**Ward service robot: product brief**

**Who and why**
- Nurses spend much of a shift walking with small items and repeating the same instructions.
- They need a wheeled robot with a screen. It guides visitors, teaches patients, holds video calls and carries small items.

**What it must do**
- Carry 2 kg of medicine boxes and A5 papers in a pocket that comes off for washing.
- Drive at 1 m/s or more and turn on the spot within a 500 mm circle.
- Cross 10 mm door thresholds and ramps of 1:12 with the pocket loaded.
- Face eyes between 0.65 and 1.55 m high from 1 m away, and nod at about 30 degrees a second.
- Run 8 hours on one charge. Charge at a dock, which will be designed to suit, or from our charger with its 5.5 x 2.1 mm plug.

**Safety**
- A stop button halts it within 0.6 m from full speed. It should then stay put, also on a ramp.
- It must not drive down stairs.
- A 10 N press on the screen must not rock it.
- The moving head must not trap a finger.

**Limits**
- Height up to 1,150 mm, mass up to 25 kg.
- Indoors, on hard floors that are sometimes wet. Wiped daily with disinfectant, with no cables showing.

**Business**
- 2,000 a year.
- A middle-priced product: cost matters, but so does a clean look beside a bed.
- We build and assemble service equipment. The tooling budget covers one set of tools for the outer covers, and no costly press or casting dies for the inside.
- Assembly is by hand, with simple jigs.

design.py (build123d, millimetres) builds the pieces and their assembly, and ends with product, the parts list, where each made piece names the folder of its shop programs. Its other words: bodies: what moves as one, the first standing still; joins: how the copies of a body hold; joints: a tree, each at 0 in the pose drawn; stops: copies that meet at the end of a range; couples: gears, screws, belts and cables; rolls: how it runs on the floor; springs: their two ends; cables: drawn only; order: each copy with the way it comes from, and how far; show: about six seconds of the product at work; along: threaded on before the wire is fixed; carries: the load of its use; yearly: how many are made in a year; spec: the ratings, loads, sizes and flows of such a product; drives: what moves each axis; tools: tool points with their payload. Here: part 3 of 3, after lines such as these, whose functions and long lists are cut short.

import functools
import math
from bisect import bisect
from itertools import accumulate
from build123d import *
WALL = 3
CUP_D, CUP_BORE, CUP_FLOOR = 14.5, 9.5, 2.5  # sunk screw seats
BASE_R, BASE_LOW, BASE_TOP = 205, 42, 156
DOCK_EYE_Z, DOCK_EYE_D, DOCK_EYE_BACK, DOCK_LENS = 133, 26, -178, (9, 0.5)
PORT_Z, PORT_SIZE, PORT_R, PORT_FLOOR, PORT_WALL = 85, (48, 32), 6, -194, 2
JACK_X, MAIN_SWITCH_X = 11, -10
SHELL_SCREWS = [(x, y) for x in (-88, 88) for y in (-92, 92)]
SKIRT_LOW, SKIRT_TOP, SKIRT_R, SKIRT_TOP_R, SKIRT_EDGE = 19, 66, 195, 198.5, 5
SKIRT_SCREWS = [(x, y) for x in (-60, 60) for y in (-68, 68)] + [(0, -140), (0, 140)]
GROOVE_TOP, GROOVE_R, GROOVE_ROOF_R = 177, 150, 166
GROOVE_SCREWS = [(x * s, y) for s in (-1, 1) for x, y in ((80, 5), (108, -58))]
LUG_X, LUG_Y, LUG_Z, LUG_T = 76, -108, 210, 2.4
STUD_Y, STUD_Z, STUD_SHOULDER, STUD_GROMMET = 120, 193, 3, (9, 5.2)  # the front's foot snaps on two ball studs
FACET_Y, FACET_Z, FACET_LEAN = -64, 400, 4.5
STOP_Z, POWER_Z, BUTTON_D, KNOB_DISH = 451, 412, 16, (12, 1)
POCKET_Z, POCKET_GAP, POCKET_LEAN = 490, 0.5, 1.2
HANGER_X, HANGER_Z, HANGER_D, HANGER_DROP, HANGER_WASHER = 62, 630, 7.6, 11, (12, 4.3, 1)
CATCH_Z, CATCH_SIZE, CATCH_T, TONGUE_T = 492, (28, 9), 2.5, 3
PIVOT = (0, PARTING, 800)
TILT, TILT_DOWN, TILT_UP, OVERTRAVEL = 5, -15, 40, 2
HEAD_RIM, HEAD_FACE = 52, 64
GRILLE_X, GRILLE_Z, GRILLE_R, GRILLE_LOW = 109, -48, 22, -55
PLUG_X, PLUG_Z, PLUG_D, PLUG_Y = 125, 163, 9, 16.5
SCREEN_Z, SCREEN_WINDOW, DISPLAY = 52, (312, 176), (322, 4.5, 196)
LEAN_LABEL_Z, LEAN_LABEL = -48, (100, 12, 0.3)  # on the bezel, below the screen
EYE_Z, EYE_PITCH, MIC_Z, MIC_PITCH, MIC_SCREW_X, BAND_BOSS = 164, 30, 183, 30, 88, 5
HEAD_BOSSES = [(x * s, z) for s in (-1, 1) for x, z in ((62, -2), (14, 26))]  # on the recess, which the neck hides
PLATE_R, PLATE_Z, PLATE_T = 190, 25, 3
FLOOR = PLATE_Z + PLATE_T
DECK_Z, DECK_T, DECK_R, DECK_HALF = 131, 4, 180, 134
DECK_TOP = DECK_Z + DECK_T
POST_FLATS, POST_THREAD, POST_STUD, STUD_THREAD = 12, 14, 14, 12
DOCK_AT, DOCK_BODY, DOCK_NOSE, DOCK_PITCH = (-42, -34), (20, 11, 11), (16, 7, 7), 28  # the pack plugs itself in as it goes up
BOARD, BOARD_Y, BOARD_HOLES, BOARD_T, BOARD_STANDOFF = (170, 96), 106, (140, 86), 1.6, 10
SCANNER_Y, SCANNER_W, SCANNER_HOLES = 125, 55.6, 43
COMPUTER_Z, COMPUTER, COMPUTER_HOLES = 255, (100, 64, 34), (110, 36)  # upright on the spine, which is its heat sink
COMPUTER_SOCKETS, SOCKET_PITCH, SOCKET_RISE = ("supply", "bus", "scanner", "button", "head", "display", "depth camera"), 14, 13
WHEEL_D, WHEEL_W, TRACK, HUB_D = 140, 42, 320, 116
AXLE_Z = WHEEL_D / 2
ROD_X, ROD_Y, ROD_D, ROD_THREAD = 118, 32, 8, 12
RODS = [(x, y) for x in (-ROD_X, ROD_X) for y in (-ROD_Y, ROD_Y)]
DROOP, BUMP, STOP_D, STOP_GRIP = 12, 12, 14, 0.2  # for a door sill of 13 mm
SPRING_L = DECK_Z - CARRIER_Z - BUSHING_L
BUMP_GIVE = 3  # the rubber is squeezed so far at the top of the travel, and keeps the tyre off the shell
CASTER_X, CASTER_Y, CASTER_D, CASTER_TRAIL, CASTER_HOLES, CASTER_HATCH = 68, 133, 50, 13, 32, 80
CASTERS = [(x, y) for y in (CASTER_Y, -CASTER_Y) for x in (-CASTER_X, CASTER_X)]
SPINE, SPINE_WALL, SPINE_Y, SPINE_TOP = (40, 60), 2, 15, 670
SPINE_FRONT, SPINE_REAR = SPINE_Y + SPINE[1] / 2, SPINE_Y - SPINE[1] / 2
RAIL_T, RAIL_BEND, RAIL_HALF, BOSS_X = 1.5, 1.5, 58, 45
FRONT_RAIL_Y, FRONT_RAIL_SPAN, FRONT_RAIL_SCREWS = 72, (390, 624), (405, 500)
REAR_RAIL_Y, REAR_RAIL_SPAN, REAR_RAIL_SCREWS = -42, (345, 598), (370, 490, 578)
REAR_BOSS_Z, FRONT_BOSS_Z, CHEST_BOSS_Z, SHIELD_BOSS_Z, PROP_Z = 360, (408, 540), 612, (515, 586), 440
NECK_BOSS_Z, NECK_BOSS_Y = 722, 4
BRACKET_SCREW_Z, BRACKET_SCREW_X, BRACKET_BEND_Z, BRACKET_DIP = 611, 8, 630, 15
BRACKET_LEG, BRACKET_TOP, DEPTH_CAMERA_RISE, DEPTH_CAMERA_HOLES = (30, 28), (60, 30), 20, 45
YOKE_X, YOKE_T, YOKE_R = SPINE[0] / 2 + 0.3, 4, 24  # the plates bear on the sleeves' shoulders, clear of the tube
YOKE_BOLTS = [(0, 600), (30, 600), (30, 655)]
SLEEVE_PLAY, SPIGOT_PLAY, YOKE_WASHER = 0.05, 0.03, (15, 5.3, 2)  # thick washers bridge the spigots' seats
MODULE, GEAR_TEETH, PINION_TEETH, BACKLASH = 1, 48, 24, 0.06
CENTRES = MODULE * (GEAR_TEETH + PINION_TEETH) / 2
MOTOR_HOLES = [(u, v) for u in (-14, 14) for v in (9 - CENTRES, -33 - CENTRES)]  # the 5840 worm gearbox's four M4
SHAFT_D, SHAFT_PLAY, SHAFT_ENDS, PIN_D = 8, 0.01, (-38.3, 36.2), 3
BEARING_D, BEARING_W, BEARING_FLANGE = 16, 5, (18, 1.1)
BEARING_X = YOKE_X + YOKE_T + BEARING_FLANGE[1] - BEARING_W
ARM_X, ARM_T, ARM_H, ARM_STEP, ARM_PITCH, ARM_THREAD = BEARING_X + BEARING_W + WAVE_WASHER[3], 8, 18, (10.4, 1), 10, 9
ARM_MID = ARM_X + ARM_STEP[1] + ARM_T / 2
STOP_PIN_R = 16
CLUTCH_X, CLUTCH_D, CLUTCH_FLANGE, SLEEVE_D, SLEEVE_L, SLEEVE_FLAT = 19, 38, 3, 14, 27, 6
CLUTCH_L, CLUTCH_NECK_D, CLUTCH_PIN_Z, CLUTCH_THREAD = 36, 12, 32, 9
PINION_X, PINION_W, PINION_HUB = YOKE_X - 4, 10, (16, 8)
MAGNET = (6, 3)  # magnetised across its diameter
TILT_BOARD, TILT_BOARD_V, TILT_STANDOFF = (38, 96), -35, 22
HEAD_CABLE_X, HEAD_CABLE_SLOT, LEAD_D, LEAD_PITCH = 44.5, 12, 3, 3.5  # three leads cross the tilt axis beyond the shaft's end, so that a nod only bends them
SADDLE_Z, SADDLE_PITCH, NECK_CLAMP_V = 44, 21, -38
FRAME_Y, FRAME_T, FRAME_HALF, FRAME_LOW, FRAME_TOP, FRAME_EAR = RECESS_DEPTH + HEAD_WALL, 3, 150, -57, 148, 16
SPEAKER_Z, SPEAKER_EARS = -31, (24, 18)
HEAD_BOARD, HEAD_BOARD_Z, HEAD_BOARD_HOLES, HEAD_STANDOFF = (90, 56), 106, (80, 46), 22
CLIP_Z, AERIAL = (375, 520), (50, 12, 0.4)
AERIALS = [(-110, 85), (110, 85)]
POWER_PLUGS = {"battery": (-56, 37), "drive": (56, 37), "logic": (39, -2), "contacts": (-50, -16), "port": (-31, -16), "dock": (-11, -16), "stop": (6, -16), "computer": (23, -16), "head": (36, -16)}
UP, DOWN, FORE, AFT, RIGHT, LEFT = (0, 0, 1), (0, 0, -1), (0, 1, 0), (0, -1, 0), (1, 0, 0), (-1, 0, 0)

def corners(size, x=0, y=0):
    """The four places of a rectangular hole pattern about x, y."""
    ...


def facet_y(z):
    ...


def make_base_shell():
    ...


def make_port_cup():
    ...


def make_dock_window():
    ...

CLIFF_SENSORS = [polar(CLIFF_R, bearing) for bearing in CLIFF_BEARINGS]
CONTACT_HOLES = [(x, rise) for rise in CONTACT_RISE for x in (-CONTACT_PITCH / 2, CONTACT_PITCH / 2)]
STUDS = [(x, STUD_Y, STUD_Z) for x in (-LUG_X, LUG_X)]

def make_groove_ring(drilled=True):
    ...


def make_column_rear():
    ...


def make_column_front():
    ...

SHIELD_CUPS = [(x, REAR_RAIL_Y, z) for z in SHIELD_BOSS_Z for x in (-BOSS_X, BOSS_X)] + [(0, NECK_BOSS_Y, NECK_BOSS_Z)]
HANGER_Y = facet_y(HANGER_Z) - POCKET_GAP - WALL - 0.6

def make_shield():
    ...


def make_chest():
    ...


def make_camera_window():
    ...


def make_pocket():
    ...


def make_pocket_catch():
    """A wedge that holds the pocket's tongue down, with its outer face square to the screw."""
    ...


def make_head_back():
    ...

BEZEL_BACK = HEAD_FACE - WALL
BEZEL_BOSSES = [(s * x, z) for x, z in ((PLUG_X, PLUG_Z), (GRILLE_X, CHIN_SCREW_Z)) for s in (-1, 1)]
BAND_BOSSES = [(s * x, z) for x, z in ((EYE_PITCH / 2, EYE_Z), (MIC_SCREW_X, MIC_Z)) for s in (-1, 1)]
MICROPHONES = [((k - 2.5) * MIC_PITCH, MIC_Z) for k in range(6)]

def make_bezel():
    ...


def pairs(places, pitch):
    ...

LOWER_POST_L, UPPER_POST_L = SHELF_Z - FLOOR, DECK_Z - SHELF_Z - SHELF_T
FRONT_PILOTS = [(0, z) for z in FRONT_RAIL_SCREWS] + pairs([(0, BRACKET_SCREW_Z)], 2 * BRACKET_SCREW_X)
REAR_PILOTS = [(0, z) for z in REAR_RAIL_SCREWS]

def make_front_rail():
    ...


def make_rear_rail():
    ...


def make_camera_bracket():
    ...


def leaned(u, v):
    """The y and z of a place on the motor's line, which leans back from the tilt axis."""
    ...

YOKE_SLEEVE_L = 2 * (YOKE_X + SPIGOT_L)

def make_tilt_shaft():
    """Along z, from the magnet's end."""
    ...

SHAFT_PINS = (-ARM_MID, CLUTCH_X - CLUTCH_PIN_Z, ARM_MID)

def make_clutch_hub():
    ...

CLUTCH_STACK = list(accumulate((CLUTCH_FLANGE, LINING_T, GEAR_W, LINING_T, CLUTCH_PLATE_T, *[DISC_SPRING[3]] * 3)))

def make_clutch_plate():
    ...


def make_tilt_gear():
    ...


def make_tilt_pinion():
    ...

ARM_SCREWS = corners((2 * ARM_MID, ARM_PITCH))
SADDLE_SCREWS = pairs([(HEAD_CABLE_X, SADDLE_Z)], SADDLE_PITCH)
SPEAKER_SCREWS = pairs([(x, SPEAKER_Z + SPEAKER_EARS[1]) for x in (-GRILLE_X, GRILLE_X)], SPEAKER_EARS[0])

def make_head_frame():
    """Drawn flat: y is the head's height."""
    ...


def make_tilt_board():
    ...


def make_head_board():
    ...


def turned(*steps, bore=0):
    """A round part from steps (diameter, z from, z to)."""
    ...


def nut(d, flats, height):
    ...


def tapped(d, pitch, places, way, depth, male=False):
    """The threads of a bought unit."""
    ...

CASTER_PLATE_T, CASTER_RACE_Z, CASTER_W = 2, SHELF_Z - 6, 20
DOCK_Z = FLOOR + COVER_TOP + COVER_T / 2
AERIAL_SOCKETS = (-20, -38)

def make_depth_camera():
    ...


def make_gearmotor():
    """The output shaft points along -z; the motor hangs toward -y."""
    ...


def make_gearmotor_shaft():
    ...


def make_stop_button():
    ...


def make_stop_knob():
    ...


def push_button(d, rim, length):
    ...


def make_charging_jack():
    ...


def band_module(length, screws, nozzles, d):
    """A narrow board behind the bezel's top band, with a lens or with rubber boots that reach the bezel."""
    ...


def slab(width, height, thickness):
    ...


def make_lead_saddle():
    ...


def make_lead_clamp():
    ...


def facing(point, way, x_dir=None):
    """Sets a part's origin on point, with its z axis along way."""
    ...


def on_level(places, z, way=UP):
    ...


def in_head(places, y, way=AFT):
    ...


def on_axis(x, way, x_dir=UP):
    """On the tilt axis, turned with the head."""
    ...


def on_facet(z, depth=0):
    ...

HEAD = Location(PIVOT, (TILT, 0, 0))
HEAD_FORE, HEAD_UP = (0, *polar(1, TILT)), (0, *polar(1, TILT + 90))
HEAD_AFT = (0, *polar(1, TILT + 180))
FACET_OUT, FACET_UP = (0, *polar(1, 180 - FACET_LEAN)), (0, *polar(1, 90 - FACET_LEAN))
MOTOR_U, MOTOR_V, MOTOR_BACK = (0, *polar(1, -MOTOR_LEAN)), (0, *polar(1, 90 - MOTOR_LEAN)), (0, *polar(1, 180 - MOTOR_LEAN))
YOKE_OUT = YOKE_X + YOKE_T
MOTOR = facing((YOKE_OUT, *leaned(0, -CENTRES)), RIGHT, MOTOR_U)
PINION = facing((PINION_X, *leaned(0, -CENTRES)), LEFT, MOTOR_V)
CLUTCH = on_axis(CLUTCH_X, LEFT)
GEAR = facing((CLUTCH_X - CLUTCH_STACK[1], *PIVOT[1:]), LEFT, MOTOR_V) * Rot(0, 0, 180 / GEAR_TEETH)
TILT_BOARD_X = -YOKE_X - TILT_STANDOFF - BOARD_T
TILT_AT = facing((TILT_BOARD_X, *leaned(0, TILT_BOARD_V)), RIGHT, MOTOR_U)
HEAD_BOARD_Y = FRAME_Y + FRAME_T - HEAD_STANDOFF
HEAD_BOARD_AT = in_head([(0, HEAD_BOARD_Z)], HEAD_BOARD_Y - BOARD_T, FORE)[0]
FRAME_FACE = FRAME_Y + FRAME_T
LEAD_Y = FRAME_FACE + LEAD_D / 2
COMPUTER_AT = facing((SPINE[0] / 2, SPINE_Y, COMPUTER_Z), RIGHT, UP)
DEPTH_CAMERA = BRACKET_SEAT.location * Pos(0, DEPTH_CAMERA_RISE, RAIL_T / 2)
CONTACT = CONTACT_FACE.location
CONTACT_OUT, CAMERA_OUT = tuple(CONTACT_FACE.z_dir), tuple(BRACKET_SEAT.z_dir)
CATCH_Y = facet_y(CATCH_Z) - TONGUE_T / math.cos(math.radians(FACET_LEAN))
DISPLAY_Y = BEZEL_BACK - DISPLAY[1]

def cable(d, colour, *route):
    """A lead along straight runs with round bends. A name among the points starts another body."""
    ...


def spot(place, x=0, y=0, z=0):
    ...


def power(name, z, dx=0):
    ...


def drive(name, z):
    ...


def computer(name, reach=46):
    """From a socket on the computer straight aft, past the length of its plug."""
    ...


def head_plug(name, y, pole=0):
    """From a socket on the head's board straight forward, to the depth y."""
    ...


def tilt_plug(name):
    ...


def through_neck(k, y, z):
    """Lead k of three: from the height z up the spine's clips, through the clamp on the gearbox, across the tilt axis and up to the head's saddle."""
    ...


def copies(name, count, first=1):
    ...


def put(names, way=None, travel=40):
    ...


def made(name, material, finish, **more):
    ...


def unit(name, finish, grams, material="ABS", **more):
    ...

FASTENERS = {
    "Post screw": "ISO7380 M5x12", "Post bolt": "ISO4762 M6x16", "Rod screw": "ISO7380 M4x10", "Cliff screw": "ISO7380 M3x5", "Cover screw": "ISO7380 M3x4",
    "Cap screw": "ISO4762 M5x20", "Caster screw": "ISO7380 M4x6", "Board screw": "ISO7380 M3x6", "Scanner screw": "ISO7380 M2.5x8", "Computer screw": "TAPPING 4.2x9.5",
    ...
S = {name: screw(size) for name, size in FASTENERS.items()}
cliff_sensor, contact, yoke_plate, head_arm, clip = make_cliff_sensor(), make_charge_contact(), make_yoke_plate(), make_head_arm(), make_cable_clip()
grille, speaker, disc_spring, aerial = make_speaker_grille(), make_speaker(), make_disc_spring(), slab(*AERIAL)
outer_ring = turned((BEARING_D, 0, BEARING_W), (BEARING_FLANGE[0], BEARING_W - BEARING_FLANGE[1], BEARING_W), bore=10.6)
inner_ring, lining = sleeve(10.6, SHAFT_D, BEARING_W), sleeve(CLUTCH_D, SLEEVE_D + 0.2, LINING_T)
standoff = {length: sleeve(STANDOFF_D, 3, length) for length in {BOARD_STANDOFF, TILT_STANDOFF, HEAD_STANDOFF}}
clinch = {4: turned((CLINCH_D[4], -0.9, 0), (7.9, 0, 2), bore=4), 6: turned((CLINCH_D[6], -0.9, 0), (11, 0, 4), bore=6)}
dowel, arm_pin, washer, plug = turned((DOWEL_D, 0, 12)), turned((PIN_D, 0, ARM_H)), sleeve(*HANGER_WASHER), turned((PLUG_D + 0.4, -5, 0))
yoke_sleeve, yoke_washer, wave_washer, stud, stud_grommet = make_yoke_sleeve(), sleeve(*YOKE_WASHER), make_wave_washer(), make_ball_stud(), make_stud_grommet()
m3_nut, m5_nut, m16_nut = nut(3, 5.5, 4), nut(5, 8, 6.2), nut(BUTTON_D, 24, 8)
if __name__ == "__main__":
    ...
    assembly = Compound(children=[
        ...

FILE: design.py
        *[at * S["Skirt screw"] for at in on_level(SKIRT_SCREWS, PLATE_Z - CUP_FLOOR, DOWN)],  # Skirt screw
        *[at * S["Shell screw"] for at in on_level(SHELL_SCREWS, DECK_TOP + CUP_FLOOR)],  # Shell screw
        Location() * make_base_shell(),  # Base shell-1
        Location() * make_port_cup(),  # Port cup-1
        facing((JACK_X, PORT_FLOOR, PORT_Z), AFT) * make_charging_jack(),  # Charging jack-1
        facing((JACK_X, PORT_FLOOR + PORT_WALL, PORT_Z), FORE, UP) * nut(8, 13, 4),  # Jack nut-1
        facing((MAIN_SWITCH_X, PORT_FLOOR, PORT_Z), AFT) * push_button(12, 14, 16),  # Main switch-1
        facing((MAIN_SWITCH_X, PORT_FLOOR + PORT_WALL, PORT_Z), FORE, UP) * nut(12, 18, 6),  # Switch nut-1
        Location() * make_dock_window(),  # Dock window-1
        facing((0, DOCK_EYE_BACK, DOCK_EYE_Z), AFT) * turned((DOCK_EYE_D - 5.2, 0, 8), (DOCK_EYE_D - 2, -1.6, 0)),  # Dock receiver-1
        Location() * make_groove_ring(),  # Groove ring-1
        *[at * S["Boss screw"] for at in on_level(GROOVE_SCREWS, BASE_TOP + WALL)],  # Boss screw
        *[facing(place, AFT) * stud_grommet for place in STUDS],  # Stud grommet
        *[at * aerial for at in on_level(AERIALS, GROOVE_TOP + WALL)],  # Aerial
        *[facing((s * SPINE[0] / 2, SPINE_Y, z), (s, 0, 0), FORE) * clip for s in (-1, 1) for z in CLIP_Z],  # Cable clip
        Location() * make_front_rail(),  # Front rail-1
        Location() * make_rear_rail(),  # Rear rail-1
        *[facing((x, y + RAIL_T, z), FORE) * clinch[4] for x, y, z in SHIELD_CUPS[:-1]],  # Rail nut
        *[facing((x, SPINE_REAR - RAIL_T, z), AFT) * S["Rail screw"] for x, z in REAR_PILOTS],  # Rail screw
        *[facing((x, SPINE_FRONT + RAIL_T * (1 + (z == BRACKET_SCREW_Z)), z), FORE) * S["Rail screw"] for x, z in FRONT_PILOTS],  # Rail screw
        Location() * make_camera_bracket(),  # Camera bracket-1
        DEPTH_CAMERA * make_depth_camera(),  # Depth camera-1
        *[DEPTH_CAMERA * facing((x, y, -RAIL_T), DOWN) * S["Camera screw"] for x, y in pairs([(0, 0)], DEPTH_CAMERA_HOLES)],  # Camera screw
        *[Plane.YZ.offset(x).location * yoke_plate for x in (-YOKE_OUT, YOKE_X)],  # Yoke plate
        *[facing((-YOKE_SLEEVE_L / 2, y, z), RIGHT) * yoke_sleeve for y, z in YOKE_BOLTS],  # Yoke sleeve
        *[facing((s * YOKE_OUT, y, z), (s, 0, 0)) * yoke_washer for s in (-1, 1) for y, z in YOKE_BOLTS],  # Yoke washer
        *[facing((-YOKE_OUT - YOKE_WASHER[2], y, z), LEFT) * S["Yoke bolt"] for y, z in YOKE_BOLTS],  # Yoke bolt
        *[facing((YOKE_OUT + YOKE_WASHER[2], y, z), RIGHT) * m5_nut for y, z in YOKE_BOLTS],  # Yoke nut
        *[on_axis(s * BEARING_X, (s, 0, 0)) * outer_ring for s in (-1, 1)],  # Bearing outer ring
        *[on_axis(s * BEARING_X, (s, 0, 0)) * inner_ring for s in (-1, 1)],  # Bearing inner ring
        *[on_axis(s * (BEARING_X + BEARING_W), (s, 0, 0)) * wave_washer for s in (-1, 1)],  # Wave washer
        facing((HEAD_CABLE_X, *leaned(-20, NECK_CLAMP_V)), MOTOR_BACK, RIGHT) * make_lead_clamp(),  # Lead clamp-1
        MOTOR * make_gearmotor(),  # Gearmotor-1
        MOTOR * make_gearmotor_shaft(),  # Gearmotor shaft-1
        *[facing((YOKE_X, *leaned(u, v)), LEFT) * S["Motor screw"] for u, v in MOTOR_HOLES],  # Motor screw
        PINION * make_tilt_pinion(),  # Tilt pinion-1
        PINION * facing((PINION_HUB[0] / 2, 0, PINION_W + PINION_HUB[1] / 2), RIGHT) * turned((4, -4.5, 0), (3, -5, 0)),  # Set screw-1
        on_axis(SHAFT_ENDS[0], RIGHT, FORE) * make_tilt_shaft(),  # Tilt shaft-1
        on_axis(SHAFT_ENDS[0] - 1, RIGHT) * turned((MAGNET[0], 0, MAGNET[1])),  # Encoder magnet-1
        CLUTCH * make_clutch_hub(),  # Clutch hub-1
        *[CLUTCH * Pos(0, 0, CLUTCH_STACK[k]) * lining for k in (0, 2)],  # Clutch lining
        GEAR * make_tilt_gear(),  # Tilt gear-1
        CLUTCH * Pos(0, 0, CLUTCH_STACK[3]) * make_clutch_plate(),  # Clutch plate-1
        *[CLUTCH * facing((0, 0, CLUTCH_STACK[k]), way) * disc_spring for k, way in ((4, UP), (6, DOWN), (6, UP))],  # Disc spring
        CLUTCH * Pos(0, 0, CLUTCH_STACK[-1]) * nut(SLEEVE_D, 21, 7),  # Clutch nut-1
        HEAD * Pos(SHAFT_PINS[1], 0, -CLUTCH_NECK_D / 2) * turned((PIN_D, 0, CLUTCH_NECK_D)),  # Clutch pin-1
        *[on_axis(s * (ARM_MID + ARM_T / 2), (-s, 0, 0), FORE) * head_arm for s in (-1, 1)],  # Head arm
        *[HEAD * Pos(x, 0, -ARM_H / 2) * arm_pin for x in (-ARM_MID, ARM_MID)],  # Arm pin
        *[HEAD * facing((s * (YOKE_X + 1), STOP_PIN_R, 0), (s, 0, 0)) * dowel for s in (-1, 1)],  # Dowel
        *[facing((-YOKE_X, *leaned(u, v)), LEFT) * standoff[TILT_STANDOFF] for u, v in MOTOR_HOLES],  # Yoke standoff
        TILT_AT * make_tilt_board(),  # Tilt board-1
        *[facing((TILT_BOARD_X, *leaned(u, v)), LEFT) * S["Board screw"] for u, v in MOTOR_HOLES],  # Board screw
        Location() * make_column_rear(),  # Column rear-1
        *[facing((x, REAR_RAIL_Y + RAIL_T, REAR_BOSS_Z), FORE) * S["Skin screw"] for x in (-BOSS_X, BOSS_X)],  # Skin screw
        *[facing((x, LUG_Y + LUG_T, LUG_Z), FORE) * S["Skin screw"] for x in (-LUG_X, LUG_X)],  # Skin screw
        Location() * make_column_front(),  # Column front-1
        *[facing((x, FRONT_RAIL_Y - RAIL_T, z), AFT) * S["Skin screw"] for z in (*FRONT_BOSS_Z, CHEST_BOSS_Z) for x in (-BOSS_X, BOSS_X)],  # Skin screw
        *[facing((x, y + STUD_SHOULDER, z), AFT) * stud for x, y, z in STUDS],  # Ball stud
        Location() * make_chest(),  # Chest-1
        Location() * make_camera_window(),  # Camera window-1
        Location() * make_shield(),  # Shield-1
        *[facing((x, y - CUP_FLOOR, z), AFT) * S["Shield screw"] for x, y, z in SHIELD_CUPS[:-1]],  # Shield screw
        facing((0, NECK_BOSS_Y - CUP_FLOOR, NECK_BOSS_Z), AFT) * S["Skin screw"],  # Skin screw
        on_facet(STOP_Z) * make_stop_button(),  # Stop button-1
        on_facet(STOP_Z) * make_stop_knob(),  # Stop knob-1
        on_facet(POWER_Z) * push_button(BUTTON_D, 19, 26),  # Power button-1
        *[on_facet(z, WALL + 8) * m16_nut for z in (STOP_Z, POWER_Z)],  # Button nut
        *[facing((x, HANGER_Y, HANGER_Z), AFT) * washer for x in (-HANGER_X, HANGER_X)],  # Hanger washer
        *[facing((x, HANGER_Y - HANGER_WASHER[2], HANGER_Z), AFT) * S["Hanger screw"] for x in (-HANGER_X, HANGER_X)],  # Hanger screw
        Location((0, facet_y(POCKET_Z), POCKET_Z), (POCKET_LEAN - FACET_LEAN, 0, 0)) * make_pocket(),  # Pocket-1
        Location((0, CATCH_Y, CATCH_Z)) * make_pocket_catch(),  # Pocket catch-1
        facing((0, CATCH_Y - CATCH_T, CATCH_Z), AFT) * S["Catch screw"],  # Catch screw-1
        HEAD * make_head_back(),  # Head back-1
        in_head([(0, 0)], FRAME_FACE)[0] * make_head_frame(),  # Head frame-1
        *[at * S["Skin screw"] for at in in_head(HEAD_BOSSES, FRAME_FACE, FORE)],  # Skin screw
        *[at * S["Arm screw"] for at in in_head(ARM_SCREWS, FRAME_FACE, FORE)],  # Arm screw
        *[at * standoff[HEAD_STANDOFF] for at in in_head(corners(HEAD_BOARD_HOLES, 0, HEAD_BOARD_Z), FRAME_FACE)],  # Head standoff
        HEAD_BOARD_AT * make_head_board(),  # Head board-1
        *[at * S["Board screw"] for at in in_head(corners(HEAD_BOARD_HOLES, 0, HEAD_BOARD_Z), HEAD_BOARD_Y - BOARD_T)],  # Board screw
        in_head([(HEAD_CABLE_X, SADDLE_Z)], FRAME_FACE, FORE)[0] * make_lead_saddle(),  # Lead saddle-1
        *[at * S["Saddle screw"] for at in in_head(SADDLE_SCREWS, FRAME_FACE + 1.5, FORE)],  # Saddle screw
        *[at * speaker for at in in_head([(-GRILLE_X, SPEAKER_Z), (GRILLE_X, SPEAKER_Z)], FRAME_Y)],  # Speaker
        *[at * S["Speaker screw"] for at in in_head(SPEAKER_SCREWS, FRAME_Y - 2)],  # Speaker screw
        HEAD * make_bezel(),  # Bezel-1
        in_head([(0, LEAN_LABEL_Z)], HEAD_FACE, FORE)[0] * slab(*LEAN_LABEL),  # Lean label-1
        in_head([(0, SCREEN_Z)], BEZEL_BACK)[0] * slab(DISPLAY[0], DISPLAY[2], DISPLAY[1]),  # Display-1
        in_head([(0, EYE_Z)], BEZEL_BACK - BAND_BOSS, FORE)[0] * band_module(EYE_PITCH + 8, EYE_PITCH, [0], 10),  # Head camera-1
        in_head([(0, MIC_Z)], BEZEL_BACK - BAND_BOSS, FORE)[0] * band_module(2 * MIC_SCREW_X + 8, 2 * MIC_SCREW_X, [x for x, _ in MICROPHONES], 6),  # Microphone array-1
        *[at * S["Band screw"] for at in in_head(BAND_BOSSES, BEZEL_BACK - BAND_BOSS - BOARD_T)],  # Band screw
        *[at * S["Bezel screw"] for at in in_head(BEZEL_BOSSES[2:], FRAME_Y)],  # Bezel screw
        *[at * S["Plug screw"] for at in in_head(BEZEL_BOSSES[:2], FRAME_Y - CUP_FLOOR)],  # Plug screw
        *[at * plug for at in in_head(BEZEL_BOSSES[:2], PLUG_Y)],  # Screw plug
        *[HEAD * Pos(x, 0, 0) * grille for x in (-GRILLE_X, GRILLE_X)],  # Speaker grille
    ])

WHITE, DARK, GREY, YELLOW = "#ebe9e2 plastic", "#1b2230 plastic", "#8c8c90 plastic", "#dfa01c plastic"
BLACK, ZINC, PCB = "black plastic", "zinc steel", "green plastic"
HUB_MOTOR = "5.5 inch brushless hub servo motor 24 V 100 W with Hall sensors, 1024 line encoder and tyre"
CASTER = "swivel plate castor 50 mm with polyurethane wheel, 40 kg"
GEARMOTOR = "worm gear motor 5840, 24 V 10 W, 150:1, self-locking, 1.5 N m, with a 26 mm D shaft"
BEARING = "flanged ball bearing F688-2RS 8x16x5"
STOP_BUTTON = "emergency stop button 16 mm, twist to release, 2 NC 24 V 3 A"
SIDES = ("left", "right")
HEAD_COPIES = [
    "Tilt shaft-1", "Encoder magnet-1", "Clutch hub-1", "Tilt gear-1", "Clutch plate-1", "Clutch nut-1", "Clutch pin-1", "Head back-1", "Head frame-1", "Head board-1", "Bezel-1", "Display-1", "Head camera-1", "Microphone array-1", "Lean label-1", "Lead saddle-1",
    *[name for piece in ("Bearing inner ring", "Clutch lining", "Head arm", "Arm pin", "Speaker", "Screw plug", "Speaker grille", "Wave washer", "Bezel screw", "Plug screw", "Saddle screw") for name in copies(piece, 2)],
    *[name for piece in ("Arm screw", "Head standoff", "Speaker screw", "Band screw") for name in copies(piece, 4)],
    *copies("Disc spring", 3), *copies("Dowel", 2, 3), *copies("Skin screw", 4, 12), *copies("Board screw", 4, 13),
]

product = {
    "name": "Ward service robot",
    "yearly": 2000,
    "pieces": {
        **made("Base shell", "ABS V0", WHITE), **made("Skirt", "ABS V0", DARK), **made("Groove ring", "ABS", DARK), **made("Port cup", "ABS V0", "#ddd3b6 plastic"),

        **made("Dock window", "PC", "#141210 plastic"), **made("Column rear", "ABS", WHITE), **made("Column front", "ABS", WHITE), **made("Shield", "PC-ABS", DARK),
        **made("Chest", "PC-ABS", DARK), **made("Camera window", "PC", "clear"), **made("Pocket", "ABS", YELLOW), **made("Pocket catch", "ABS", "#b9b6ae plastic"),
        **made("Head back", "PC-ABS", "#deddd9 plastic"), **made("Bezel", "PC-ABS", BLACK), **made("Speaker grille", "ABS", GREY),
        **made("Bottom plate", "mild steel S235", ZINC), **made("Shelf", "mild steel S235", ZINC), **made("Deck", "aluminium 6061-T6", "aluminium"), **made("Scanner plate", "aluminium 5052-H32", "aluminium"),
        **made("Lower post", "aluminium 6061-T6", "aluminium", threads=tapped(6, 1, [(0, 0, LOWER_POST_L + POST_STUD)], DOWN, STUD_THREAD, True)),
        **made("Upper post", "aluminium 6061-T6", "aluminium", threads=tapped(6, 1, [(0, 0, 0)], UP, POST_THREAD) + tapped(6, 1, [(0, 0, UPPER_POST_L)], DOWN, POST_THREAD)),
        **made("Battery door", "galvanised steel DX51D", ZINC), **made("Battery cover", "galvanised steel DX51D", ZINC), **made("Battery pad", "foam", "black rubber"), **made("Charge contact", "phosphor bronze", "#3d4148 nickel"),
        **made("Wheel carrier", "aluminium 6061-T6", "aluminium"), **made("Axle cap", "mild steel S235", ZINC), **made("Guide rod", "hardened shaft steel", "steel"),
        **made("Wheel spring", "stainless steel 304", "stainless steel"), **made("Bump stop", "rubber EPDM", "black rubber"), **made("Droop stop", "rubber EPDM", "black rubber"),
        **made("Spine", "aluminium 6063-T6", "aluminium"), **made("Spine foot", "aluminium 6061-T6", "aluminium"),
        **made("Front rail", "aluminium 5052-H32", "aluminium"), **made("Rear rail", "aluminium 5052-H32", "aluminium"), **made("Camera bracket", "aluminium 5052-H32", "aluminium"),
        **made("Yoke plate", "mild steel S235", ZINC), **made("Yoke sleeve", "free-cutting steel 11SMnPb30", "blackened steel"), **made("Tilt shaft", "stainless steel 303", "stainless steel"),
        **made("Clutch hub", "free-cutting steel 11SMnPb30", "blackened steel", threads=tapped(SLEEVE_D, 1, [(0, 0, SLEEVE_L)], DOWN, CLUTCH_THREAD, True)),
        **made("Clutch plate", "stainless steel 304", "stainless steel"), **made("Tilt gear", "phosphor bronze", "bronze"), **made("Tilt pinion", "steel C45", "blackened steel"),
        **made("Head arm", "aluminium 6061-T6", "aluminium"), **made("Head frame", "aluminium 5052-H32", "aluminium"),
        **made("Power board", "FR4", PCB), **made("Drive board", "FR4", PCB), **made("Tilt board", "FR4", PCB), **made("Head board", "FR4", PCB),
        "Motor stator": unit(HUB_MOTOR, "steel", 1200, "steel"), "Motor rotor": unit(HUB_MOTOR, "aluminium", 850, "aluminium"), "Tyre": unit(HUB_MOTOR, "#55585c rubber", 230, "rubber"),
        "Caster plate": unit(CASTER, ZINC, 45, "steel"), "Caster fork": unit(CASTER, ZINC, 45, "steel"), "Caster wheel": unit(CASTER, GREY, 45, "TPU"),
        "Linear bushing": unit("linear ball bushing LM8LUU 8x15x45", "steel", 31, "steel"),
        "Battery": unit("lithium-ion battery pack 7S4P 25.2 V 14 Ah 353 Wh in a V0 case, with protection board, thermistor and blade socket", "#27508f plastic", 1800),
        "Battery dock": unit("floating blind-mate blade connector 60 V 30 A, with lead and XT30 plug", BLACK, 18, "PA6", threads=tapped(3, 0.5, [(x, y, 0) for x, y in pairs([(0, 0)], DOCK_PITCH)], UP, 5)),
        "Computer": unit("fanless Android computer 12 V 12 W with Wi-Fi, CAN, USB and eDP", "black anodised aluminium", 420, "aluminium"),
        "Laser scanner": unit("360 degree laser scanner 5 V 1.2 W, 12 m, class 1", BLACK, 110, threads=tapped(2.5, 0.45, [(x, y, 0) for x, y in corners(SCANNER_HOLES)], UP, 6)),
        "Depth camera": unit("stereo depth camera, USB 5 V 2 W", "#2a2a2e plastic", 72, threads=tapped(3, 0.5, [(x, y, 0) for x, y in pairs([(0, 0)], DEPTH_CAMERA_HOLES)], UP, 5)),
        "Cliff sensor": unit("infrared cliff sensor 5 V 0.1 W with a slanted eye", BLACK, 4),
        "Dock receiver": unit("infrared dock receiver module 5 V", BLACK, 4),
        "Aerial": unit("self-adhesive flexible Wi-Fi aerial", BLACK, 1),
        "Cable clip": unit("self-adhesive cable clip", "white plastic", 1, "PA6"), "Hanger washer": unit("large washer ISO 7093 4.3x12x1", ZINC, 0.8, "steel"),
        "Stud grommet": unit("rubber grommet for a 6.5 mm ball stud", "black rubber", 0.4, "rubber"),
        "Ball stud": unit("ball stud 6.5 mm with a 2.9 tapping thread", ZINC, 3, "steel", threads=tapped(2.9, -1.3, [(0, 0, 0)], DOWN, 9.5, True)),
        "Lead clamp": unit("self-adhesive latching clamp for flat cable", "white plastic", 1, "PA6"), "Lead saddle": unit("strain relief saddle", "white plastic", 1, "PA6"),
        "Yoke washer": unit("heavy washer DIN 7349 5.3x15x2, 200 HV", ZINC, 2.4, "steel"),
        "Wave washer": unit("curved spring washer 10.5x8.1x0.2, 1.5 high when free", "steel", 0.05, "spring steel"),
        "Charging jack": {"bought": "JACK 5.5x2.1"},
        "Main switch": unit("latching push switch 12 mm 36 V 5 A", "#e6dfc8 plastic", 8, threads=tapped(12, 1, [(0, 0, 0)], DOWN, 12, True)),
        "Stop button": unit(STOP_BUTTON, "#10131f plastic", 18, threads=tapped(BUTTON_D, 1, [(0, 0, 0)], DOWN, 16, True)), "Stop knob": unit(STOP_BUTTON, "#c8484c plastic", 5),
        "Power button": unit("momentary push button 16 mm 24 V 1 A", "stainless steel", 14, "stainless steel", threads=tapped(BUTTON_D, 1, [(0, 0, 0)], DOWN, 16, True)),
        "Gearmotor": unit(GEARMOTOR, "zinc", 330, "zinc", threads=tapped(4, 0.7, [(u, v + CENTRES, 0) for u, v in MOTOR_HOLES], UP, 8)), "Gearmotor shaft": unit(GEARMOTOR, "steel", 17, "steel"),
        "Bearing outer ring": unit(BEARING, "steel", 3, "steel"), "Bearing inner ring": unit(BEARING, "steel", 1.5, "steel"),
        "Clutch lining": unit("dry friction washer 38x14.2x1.5", "#5b4636 plastic", 2.5, "phenolic laminate"),
        "Disc spring": unit("disc spring DIN 2093 C 28x14.2x0.8", "blackened steel", 3, "spring steel"),
        "Display": unit("14 inch full HD touch display with cover glass, 12 V 7 W", "#0b0d12 plastic", 780, "glass"),
        "Head camera": unit("wide-angle USB camera module 5 V 1 W", BLACK, 6), "Microphone array": unit("USB array of six microphones 5 V 0.5 W", BLACK, 14),
        "Lean label": unit("self-adhesive polycarbonate label with a warning not to lean on the head", YELLOW, 0.5, "PC"),
        "Speaker": unit("boxed loudspeaker 4 ohm 3 W", BLACK, 22), "Screw plug": unit("silicone blanking plug for a 9 mm hole", "#d2d1cd rubber", 0.4, "silicone"),
        **{name: {"bought": size} for name, size in (FASTENERS | {
            "Shelf standoff": "STANDOFF M3x10", "Yoke standoff": "STANDOFF M3x22", "Head standoff": "STANDOFF M3x22", "Deck nut": "CLINCH M6", "Rail nut": "CLINCH M4",
            "Dowel": "ISO2338 5x12", "Arm pin": "ISO2338 3x18", "Clutch pin": "ISO2338 3x12", "Set screw": "ISO4026 M4x5", "Encoder magnet": "MAGNET 6x3",
            "Contact nut": "ISO10511 M3", "Yoke nut": "ISO7040 M5", "Jack nut": "ISO4035 M8x1", "Switch nut": "ISO4035 M12x1", "Clutch nut": "ISO4035 M14x1", "Button nut": "ISO4035 M16x1",
        }).items()},
    },
    "bodies": {
        "chassis": ["Bottom plate-1"],
        **{f"{side} carrier": [f"Wheel carrier-{k}", f"Motor stator-{k}", f"Axle cap-{k}", *copies("Linear bushing", 2, 2 * k - 1), *copies("Cap screw", 2, 2 * k - 1)] for k, side in enumerate(SIDES, 1)},
        **{f"{side} wheel": [f"Motor rotor-{k}", f"Tyre-{k}"] for k, side in enumerate(SIDES, 1)},
        **{f"caster {k} {part}": [f"Caster {part}-{k}"] for k in range(1, 5) for part in ("fork", "wheel")},
        "head": HEAD_COPIES,  # the gear is held only by the clutch's friction, and turns on its sleeve when the head is forced
        "pinion": ["Tilt pinion-1", "Set screw-1", "Gearmotor shaft-1"],
    },
    "joins": [
        ["Spine-1", "Spine foot-1", "weld"],  # TIG fillet all round
        ["Port cup-1", "Base shell-1", "glue"], ["Dock window-1", "Base shell-1", "glue"], ["Dock receiver-1", "Dock window-1", "glue"],
        ["Camera window-1", "Chest-1", "glue"], ["Encoder magnet-1", "Tilt shaft-1", "glue"], ["Clutch pin-1", "Clutch hub-1", "press"],
        # Pad, display, label, clips, lead clamp, aerials and grilles stick by adhesive tape, which peels for service and whose thickness isn't drawn
        ["Battery pad-1", "Battery cover-1", "glue"], ["Display-1", "Bezel-1", "glue"], ["Lean label-1", "Bezel-1", "glue"], ["Lead clamp-1", "Gearmotor-1", "glue"],
        *[[name, holder, "glue"] for piece, count, holder in (("Cable clip", 4, "Spine-1"), ("Aerial", 2, "Groove ring-1"), ("Speaker grille", 2, "Head back-1")) for name in copies(piece, count)],
        *[[f"{name}-{k}", f"Guide rod-{k}", "press"] for name in ("Bump stop", "Droop stop") for k in range(1, 5)],
        *[[f"Linear bushing-{k}", f"Wheel carrier-{(k + 1) // 2}", "glue"] for k in range(1, 5)],  # retaining compound, cured on two rods in a jig of the plate's pitch
        *[[name, "Spine-1", "glue"] for name in copies("Yoke sleeve", 3)],  # retaining compound, cured in a jig that levels their shoulders
        # Standoffs and sheet nuts are self-clinching: pressed in until the sheet flows into their groove, which isn't drawn
        *[[f"Shelf standoff-{k}", f"Shelf-{(k + 3) // 4}", "press"] for k in range(1, 9)],
        *[[name, holder, "press"] for piece, count, holder in (("Deck nut", 4, "Deck-1"), ("Dowel", 2, "Deck-1"), ("Rail nut", 4, "Rear rail-1"), ("Yoke standoff", 4, "Yoke plate-1"), ("Head standoff", 4, "Head frame-1"), ("Screw plug", 2, "Head back-1")) for name in copies(piece, count)],
        *[join for k in (1, 2) for join in ([f"Bearing outer ring-{k}", f"Yoke plate-{k}", "press"], [f"Arm pin-{k}", f"Head arm-{k}", "press"], [f"Dowel-{k + 2}", f"Head arm-{k}", "press"])],
    ],
    "joints": [
        *[{"name": f"{side} springing", "type": "slide", "on": "chassis", "moves": f"{side} carrier", "at": [s * ROD_X, 0, AXLE_Z], "axis": UP, "range": [-DROOP, BUMP]} for s, side in zip((-1, 1), SIDES)],
        *[{"name": f"{side} wheel", "type": "hinge", "on": f"{side} carrier", "moves": f"{side} wheel", "at": [s * TRACK / 2, 0, AXLE_Z], "axis": LEFT} for s, side in zip((-1, 1), SIDES)],
        *[{"name": f"caster {k} swivel", "type": "hinge", "on": "chassis", "moves": f"caster {k} fork", "at": [x, y, CASTER_RACE_Z], "axis": UP} for k, (x, y) in enumerate(CASTERS, 1)],
        *[{"name": f"caster {k} wheel", "type": "hinge", "on": f"caster {k} fork", "moves": f"caster {k} wheel", "at": [x, y - CASTER_TRAIL, CASTER_D / 2], "axis": LEFT} for k, (x, y) in enumerate(CASTERS, 1)],
        {"name": "head tilt", "type": "hinge", "on": "chassis", "moves": "head", "at": PIVOT, "axis": RIGHT, "range": [TILT_DOWN - TILT, TILT_UP - TILT]},  # the working range; the dowels meet the yoke 2 degrees further
        {"name": "tilt motor", "type": "hinge", "on": "chassis", "moves": "pinion", "at": spot(PINION), "axis": RIGHT},
    ],
    "couples": [{"follows": "tilt motor", "drive": "head tilt", "ratio": -GEAR_TEETH / PINION_TEETH, "between": ["Tilt pinion-1", "Tilt gear-1"]}],
    # The bump stops are squeezed from here to the end of the range. The droop stops give a little past theirs
    "stops": [{"joint": f"{side} springing", "at": at, "between": [f"Linear bushing-{k}", f"{stop}-{k}"]} for k, side in zip((1, 3), SIDES) for at, stop in ((-DROOP, "Droop stop"), (BUMP - BUMP_GIVE, "Bump stop"))],
    "springs": [{"copy": f"Wheel spring-{k}", "from": [f"{SIDES[x > 0]} carrier", [x, y, DECK_Z - SPRING_L]], "to": ["chassis", [x, y, DECK_Z]]} for k, (x, y) in enumerate(RODS, 1)],
    "drives": [
        *[{"joint": f"{side} wheel", "by": [f"Motor stator-{k}", f"Motor rotor-{k}"], "rated": 2, "peak": 5, "speed": 980} for k, side in enumerate(SIDES, 1)],
        # The clutch limits the peak: 65 N at the chin, 20 N at the head's top.
        {"joint": "head tilt", "by": ["Gearmotor-1", "Gearmotor shaft-1"], "rated": 2.8, "peak": 4, "speed": 30, "brake": True},  # there is no brake, but the worm locks itself
    ],
    "tools": [{"on": "Pocket-1", "at": [0, -85, 590], "payload_kg": 2}],
    "carries": [{"on": ["Pocket-1"], "newtons": 20}],
    "rolls": {"along": FORE, "wheels": [*[[f"{side} wheel", f"Tyre-{k}"] for k, side in enumerate(SIDES, 1)], *[[f"caster {k} wheel", f"Caster wheel-{k}"] for k in range(1, 5)]]},
    # Battery rail, 25.2 V (21 to 29.4) 20 A: battery > its dock > power board, fuse F1. Charged at 3 A from the contacts or the jack, through diodes and fuse F2.
    #   Each inlet is sensed before its diode, so the controller knows when it has docked, and won't drive with the charger's lead in the jack.
    # Motor rail, 25.2 V 16 A: relays K1 and K2 in series > drive board > six half bridges, held to 7 A by phase shunts > hub motors; and > a 2 A fuse > tilt board > its 3.3 V for the encoder, H-bridge of 2 A peak > gearmotor.
    #   Each relay's coil runs through a closed contact of its own in the stop button. K1 holds itself, so only a new start pulse brings it back. It fills the rail through 33 ohm, and then K2 closes.
    #   A clamp on the rail burns the braking energy from 32 V on, when the battery can't take it.
    # Wheel brakes: two relays on the drive board drop with K2, and join each motor's phases through 1.5 ohm. Stopped, switched off or flat, the robot halts in 0.5 m from 1.2 m/s, and creeps at 0.25 m/s on a ramp of 1:12.
    # System rail, 25.2 V 3 A: fuse F3 > main switch > the 12 V converter, and the drive board's 5 V converter.
    # 12 V 3 A: computer (12 W), and head board > display (7 W) and the head's 5 V regulator > amplifier, speakers, camera, microphones.
    # 5 V 2 A: drive board > Hall sensors, wheel encoders, cliff sensors, dock receiver.
    # Computer: USB with 5 V to scanner and depth camera, USB and sound to the head board, eDP on micro-coax straight to the display, CAN to drive board and tilt board, power button, aerials. No fans.
    # Plugs that fit each other's sockets carry the same voltages. The frame is tied to the battery's minus at one place: a plated screw hole of the power board.
    "cables": [
        cable(5, "red", (DOCK_AT[0] - 4, DOCK_AT[1] - DOCK_BODY[1] / 2, DOCK_Z + 6), *power("battery", DOCK_Z + 6)[::-1]),
        cable(5, "red", *power("drive", 110), *drive("supply", 110)[::-1]),
        cable(4, "grey", *power("logic", 126), (70, -30, 126), (70, 110, 126), *drive("logic", 126)[::-1]),
        *[cable(2.5, colour, spot(CONTACT, x, rise, -9.5), (x, -174, SKIRT_LOW + rise), (0.9 * x, -174, z), (0.9 * x, y, z), (POWER_PLUGS["contacts"][0] + dx, y, z), *power("contacts", z, dx)[::-1])
          for (x, rise), (colour, y, z, dx) in zip(CONTACT_HOLES[1:3], (("black", -148, 104, 2), ("red", -154, 99, -2)))],
        cable(2.5, "red", (JACK_X, PORT_FLOOR + 13, PORT_Z), (JACK_X, -168, PORT_Z), (JACK_X, -168, 114), (14, -92, 114), (-35, -92, 114), *power("port", 114, -4)[::-1]),
        cable(2.5, "red", (MAIN_SWITCH_X, PORT_FLOOR + 16, PORT_Z), (MAIN_SWITCH_X, -166, PORT_Z), (MAIN_SWITCH_X, -166, 120), (-5, -86, 120), (-27, -86, 120), *power("port", 120, 4)[::-1]),
        cable(2, "grey", (0, DOCK_EYE_BACK + 1.6, DOCK_EYE_Z), (0, -76, DOCK_EYE_Z), (0, -76, 108), *power("dock", 108)[::-1]),
        *[cable(4, "black", f"{side} carrier", (s * 112, -1.3, AXLE_Z), (s * 86, -1.3, AXLE_Z), "chassis", (s * 86, 26, 106), *drive(f"{side} motor", 106)[::-1]) for s, side in zip((-1, 1), SIDES)],
        *[cable(2.5, "black", f"{side} carrier", (s * 112, 2, AXLE_Z), (s * 93, 2, AXLE_Z), "chassis", (s * 93, 34, 110), *drive(f"{side} encoder", 110)[::-1]) for s, side in zip((-1, 1), SIDES)],
        *[cable(2, "grey", (x, y, FLOOR + 10), (x, y, z), *[(u, v, z) for u, v in way], *drive(f"cliff {k}", z)[::-1])
          for (x, y), (k, z, way) in zip(CLIFF_SENSORS, ((5, 96, []), (1, 96, []), (4, 100, [(70, 157), (-5, 157)]), (3, 115, [(-74, -125), (-74, 125)]),
                                                         (2, 119, [(-79, -115), (-79, 125)]), (6, 119, [(79, -115), (79, 125), (70, 157), (14, 157)])))],
        cable(3, "black", (0, SCANNER_Y - SCANNER_W / 2, 147), (0, 76, 147), (56, 76, 147), (56, -76, 147), (56, -76, 190), (33, -76, 215), *computer("scanner", 59)[::-1]),
        cable(3, "red", *power("computer", 130), (33, -63, 185), *computer("supply")[::-1]),
        cable(3, "blue", *drive("computer", 116), (53, 122, 116), (39, -69, 116), (39, -69, 190), *computer("bus", 52)[::-1]),
        *[cable(1.2, "black", (s * 85, y, GROOVE_TOP + WALL + 1), (s * 45, 70, 190), *[spot(COMPUTER_AT, u, -COMPUTER[1] / 2 - reach, SOCKET_RISE) for reach in (24, -1)]) for s, (_, y), u in zip((-1, 1), AERIALS, AERIAL_SOCKETS)],
        cable(3, "yellow", *power("stop", 170), (-12, -50, 240), (-12, -24, 335), (-12, -24, 548), (12, -24, 548), (12, -24, 475), spot(on_facet(STOP_Z, 30), 3, 3)),
        cable(3, "grey", *computer("button"), (-40, -63, COMPUTER_Z), (-40, -63, 310), (10, -32, 325), (10, -23, 392), spot(on_facet(POWER_Z, 26), 3, -3)),
        cable(4, "blue", *drive("tilt", 121), (-20, 100, 121), (-20, -70, 121), (-20, -70, 190), (-25, SPINE_Y, 290), (-25, SPINE_Y, 545), (-38, 8, 620), *tilt_plug("bus")[::-1]),
        cable(3, "red", *tilt_plug("motor"), (-39, -24, 625), (42.8, -24, 625), spot(MOTOR, 0, -113, 18.5)),
        cable(4, "black", *computer("depth camera"), (34, -63, 327), (25, 20.2, 327), (25, 20.2, 545), (38, 52, 590), (38, 52, 620), spot(DEPTH_CAMERA, -38, -10, 6)),
        cable(3, "black", *computer("head"), (18, -63, 342), *through_neck(1, 9.3, 342), spot(HEAD, 41, LEAD_Y, 66), *head_plug("data", LEAD_Y)[::-1]),
        cable(3, "red", *power("head", 170), (46, -70, 240), (46, -60, 337), *through_neck(2, 12.8, 337), spot(HEAD, HEAD_CABLE_X, LEAD_Y, 82), *head_plug("supply", LEAD_Y)[::-1]),
        cable(3, "black", *computer("display", 51), (25, -66, 332), *through_neck(3, 16.3, 332), spot(HEAD, 48, LEAD_Y, 66), spot(HEAD, 72, LEAD_Y, 66), spot(HEAD, 92, 46, 62), spot(HEAD, 114, 46, 84), spot(HEAD, 96, DISPLAY_Y, 102)),
        # The bezel's three leads lie in loops, so that it can be held off the head while they are plugged.
        cable(2, "black", "head", *head_plug("display", 44), spot(HEAD, -74, 44, 100), spot(HEAD, -112, 44, 100), spot(HEAD, -112, 44, 56), spot(HEAD, -84, 44, 56), spot(HEAD, -84, DISPLAY_Y, 56)),
        *[cable(2, "black", "head", *head_plug(name, 46), spot(HEAD, x, 46, 96), spot(HEAD, x + 16 * s, 54, 96), spot(HEAD, x + 16 * s, 54, z - 18), spot(HEAD, x + 16 * s, 51, z - 8), spot(HEAD, x + 14 * s, BEZEL_BACK - BAND_BOSS - BOARD_T, z))
          for name, x, s, z in (("camera", 8, -1, EYE_Z), ("microphones", -6, -1, MIC_Z))],
        *[cable(1.4, colour, "head", *head_plug(f"{side} speaker", 41 + pole, pole), spot(HEAD, s * (GRILLE_X + pole), 41 + pole, 70), spot(HEAD, s * (GRILLE_X + pole), 42, SPEAKER_Z + 13)) for s, side in zip((-1, 1), SIDES) for colour, pole in (("red", 1), ("black", -1))],
    ],
    # The drive board's leads and the battery's are plugged before the deck goes on. Those of skirt, base shell, shield, computer and head are plugged after the groove ring is on, through its hatch and the deck's window.
    # The neck's leads are led out through the chest, then through the head's back and frame; they are clamped and plugged from the front, before the screen goes on.
    # For service, the battery comes out by its door. Behind the column's shells lie the scanner, computer, main fuse, tilt board and motor, and behind the bezel the head's plugs.
    # Wheel units, casters and the base's boards come out from below, once skirt and bottom plate are off.
    "order": [
        put("Bottom plate-1"), put(copies("Lower post", 8), UP), put(copies("Post screw", 8), DOWN), put(copies("Guide rod", 4), UP), put(copies("Rod screw", 4), DOWN),
        put(copies("Cliff sensor", 6), UP), put(copies("Cliff screw", 12), UP),
        {"group": "cover", "steps": [put("Battery cover-1"), put("Battery dock-1", UP), put(copies("Dock screw", 2), DOWN, 90), put("Battery pad-1", DOWN, 90)]}, put("@cover", UP, 110), put(copies("Cover screw", 4), UP, 110),
        put(copies("Droop stop", 4), UP, 120),
        *[step for k, side in enumerate(SIDES, 1) for step in (
            {"group": f"{side} wheel unit", "steps": [
                put(f"Wheel carrier-{k}"), put(copies("Linear bushing", 2, 2 * k - 1), UP, 50), put([f"Motor stator-{k}", f"Motor rotor-{k}", f"Tyre-{k}"], UP, 90),
                put(f"Axle cap-{k}", UP, 70), put(copies("Cap screw", 2, 2 * k - 1), UP, 80)]},
            put(f"@{side} wheel unit", UP, 140))],
        put(copies("Bump stop", 4), UP, 50), put(copies("Wheel spring", 4), UP, 60),
        *[step for k, name in enumerate(("Drive board", "Power board"), 1) for step in (
            {"group": f"shelf {k}", "steps": [
                put(f"Shelf-{k}"), put(copies("Shelf standoff", 4, 4 * k - 3), DOWN),
                *[put([f"Caster {part}-{j}" for part in ("plate", "fork", "wheel")], DOWN) for j in (2 * k - 1, 2 * k)],
                put(copies("Caster screw", 8, 8 * k - 7), DOWN, 75), put(f"{name}-1", UP), put(copies("Board screw", 4, 4 * k - 3), UP)]},
            put(f"@shelf {k}", UP, 150))],
        put(copies("Upper post", 8), UP, 80),
        {"group": "deck", "steps": [put("Deck-1"), put(copies("Deck nut", 4), DOWN), put(copies("Dowel", 2), UP)]}, put("@deck", UP), put(copies("Post bolt", 8), UP),
        {"group": "spine", "steps": [put("Spine foot-1"), put("Spine-1", UP), put(copies("Yoke sleeve", 3), LEFT, 60)]}, put("@spine", UP, 50), put(copies("Spine bolt", 4), UP, 60),
        {"group": "skirt", "steps": [put("Skirt-1"), put(copies("Charge contact", 2), CONTACT_OUT), put(copies("Contact screw", 4), CONTACT_OUT), put(copies("Contact nut", 4), -Vector(CONTACT_OUT), 20)]},
        put("@skirt", DOWN, 70), put(copies("Skirt screw", 6), DOWN),
        {"group": "base shell", "steps": [
            put("Base shell-1"), put(["Port cup-1", "Dock window-1"], AFT), put("Dock receiver-1", FORE), put(["Charging jack-1", "Main switch-1"], AFT), put(["Jack nut-1", "Switch nut-1"], FORE)]},
        put("@base shell", UP, 640), put(copies("Shell screw", 4), UP),
        {"group": "groove ring", "steps": [put("Groove ring-1"), put(copies("Stud grommet", 2), FORE), put(copies("Aerial", 2), UP)]}, put("@groove ring", UP, 530), put(copies("Boss screw", 4), UP, 60),
        {"group": "scanner", "steps": [put("Scanner plate-1"), put("Laser scanner-1", UP), put(copies("Scanner screw", 4), DOWN)]}, put("@scanner", UP, 70), put(copies("Plate screw", 2), UP, 70),
        put("Computer-1", RIGHT, 50), put(copies("Computer screw", 4), RIGHT, 50),
        put(copies("Cable clip", 2), LEFT), put(copies("Cable clip", 2, 3), RIGHT),
        {"group": "rear rail", "steps": [put("Rear rail-1"), put(copies("Rail nut", 4), FORE)]}, put("@rear rail", AFT), put(copies("Rail screw", 3), AFT),
        put("Front rail-1", FORE), put(copies("Rail screw", 2, 4), FORE),
        {"group": "depth camera", "steps": [put("Camera bracket-1"), put("Depth camera-1", CAMERA_OUT), put(copies("Camera screw", 2), -Vector(CAMERA_OUT))]},
        put("@depth camera", FORE), put(copies("Rail screw", 2, 6), FORE),
        {"group": "clutch", "steps": [
            put("Clutch hub-1"), put("Clutch lining-1", LEFT), put("Tilt gear-1", LEFT), put("Clutch lining-2", LEFT), put("Clutch plate-1", LEFT),
            put("Disc spring-1", LEFT), put("Disc spring-2", LEFT), put("Disc spring-3", LEFT), put("Clutch nut-1", LEFT)]},
        *[{"group": f"{side} arm", "steps": [put(f"Head arm-{k}"), put(f"Dowel-{k + 2}", way)]} for k, side, way in ((1, "left", RIGHT), (2, "right", LEFT))],
        {"group": "left yoke", "steps": [put("Yoke plate-1"), put(["Bearing outer ring-1", "Bearing inner ring-1"], LEFT), put(copies("Yoke standoff", 4), RIGHT)]},
        {"group": "right yoke", "steps": [
            put("Yoke plate-2"), put(["Bearing outer ring-2", "Bearing inner ring-2"], RIGHT), put(["Gearmotor-1", "Gearmotor shaft-1"], RIGHT), put(copies("Motor screw", 4), LEFT), put("Lead clamp-1", MOTOR_BACK),
            put("Tilt pinion-1", LEFT), put("Set screw-1", MOTOR_V, 15), put("Tilt shaft-1", LEFT, 80), put("@clutch", LEFT, 65), put("Clutch pin-1", HEAD_UP),
            put("Wave washer-2", RIGHT), put("@right arm", RIGHT), put("Arm pin-2", HEAD_UP)]},
        put("@right yoke", RIGHT, 80), put("@left yoke", LEFT), put(copies("Yoke washer", 3), LEFT), put(copies("Yoke bolt", 3), LEFT, 70), put(copies("Yoke washer", 3, 4), RIGHT), put(copies("Yoke nut", 3), RIGHT),
        put("Wave washer-1", LEFT), put("@left arm", LEFT), put("Arm pin-1", HEAD_UP), put("Encoder magnet-1", LEFT), put("Tilt board-1", LEFT), put(copies("Board screw", 4, 9), LEFT),
        put("Column rear-1", AFT, 200), put(copies("Skin screw", 4), FORE, 20),
        {"group": "chest", "steps": [put("Chest-1"), put("Camera window-1", FORE)]}, put("@chest", FORE, 100), put(copies("Skin screw", 2, 9), AFT, 20),
        {"group": "column front", "steps": [put("Column front-1"), put(copies("Ball stud", 2), AFT)]}, put("@column front", FORE, 200), put(copies("Skin screw", 4, 5), AFT, 20),
        {"group": "shield", "steps": [
            put("Shield-1"), put(["Stop button-1", "Stop knob-1"], FACET_OUT), put("Power button-1", FACET_OUT), put(copies("Button nut", 2), -Vector(FACET_OUT)),
            put(copies("Hanger washer", 2), AFT), put(copies("Hanger screw", 2), AFT)]},
        put("@shield", AFT, 190), put([*copies("Shield screw", 4), "Skin screw-11"], AFT, 70),
        {"group": "head frame", "steps": [
            put("Head frame-1"), put(copies("Head standoff", 4), HEAD_FORE), put(["Head board-1", *copies("Speaker", 2)], HEAD_AFT), put([*copies("Board screw", 4, 13), *copies("Speaker screw", 4)], HEAD_AFT),
            put("Head back-1", HEAD_AFT, 50), put(copies("Skin screw", 4, 12), HEAD_FORE)]},
        put("@head frame", HEAD_FORE, 100), put(copies("Arm screw", 4), HEAD_FORE), put("Lead saddle-1", HEAD_FORE), put(copies("Saddle screw", 2), HEAD_FORE),
        {"group": "screen", "steps": [put("Bezel-1"), put(["Display-1", "Head camera-1", "Microphone array-1"], HEAD_AFT), put(copies("Band screw", 4), HEAD_AFT), put("Lean label-1", HEAD_FORE)]},
        put("@screen", HEAD_FORE), put([*copies("Bezel screw", 2), *copies("Plug screw", 2)], HEAD_AFT, 60), put([*copies("Screw plug", 2), *copies("Speaker grille", 2)], HEAD_AFT),
        {"put": ["Pocket-1"], "path": [list(Vector(FACET_UP) * HANGER_DROP), list(Vector(FACET_OUT) * 60)]}, put("Pocket catch-1", AFT, 15), put("Catch screw-1", AFT, 20),
        put("Battery-1", DOWN, 90), put("Battery door-1", DOWN), put(copies("Door screw", 4), DOWN),
    ],
    "show": [
        {"move": {"roll": 600}, "seconds": 2}, {"move": {"head tilt": TILT_UP - TILT}, "seconds": 1.2}, {"move": {"head tilt": TILT_DOWN - TILT}, "seconds": 1.8},
        {"move": {"head tilt": 0, "roll": 0}, "seconds": 2},
    ],
    "spec": {"size": [2 * BASE_R, 2 * BASE_R, 1005], "grams": 21000, "volts": 25.2, "watts": 35, "run_hours": 8, "loads": [{"joint": "head tilt", "newton_metres": 4}]},
}
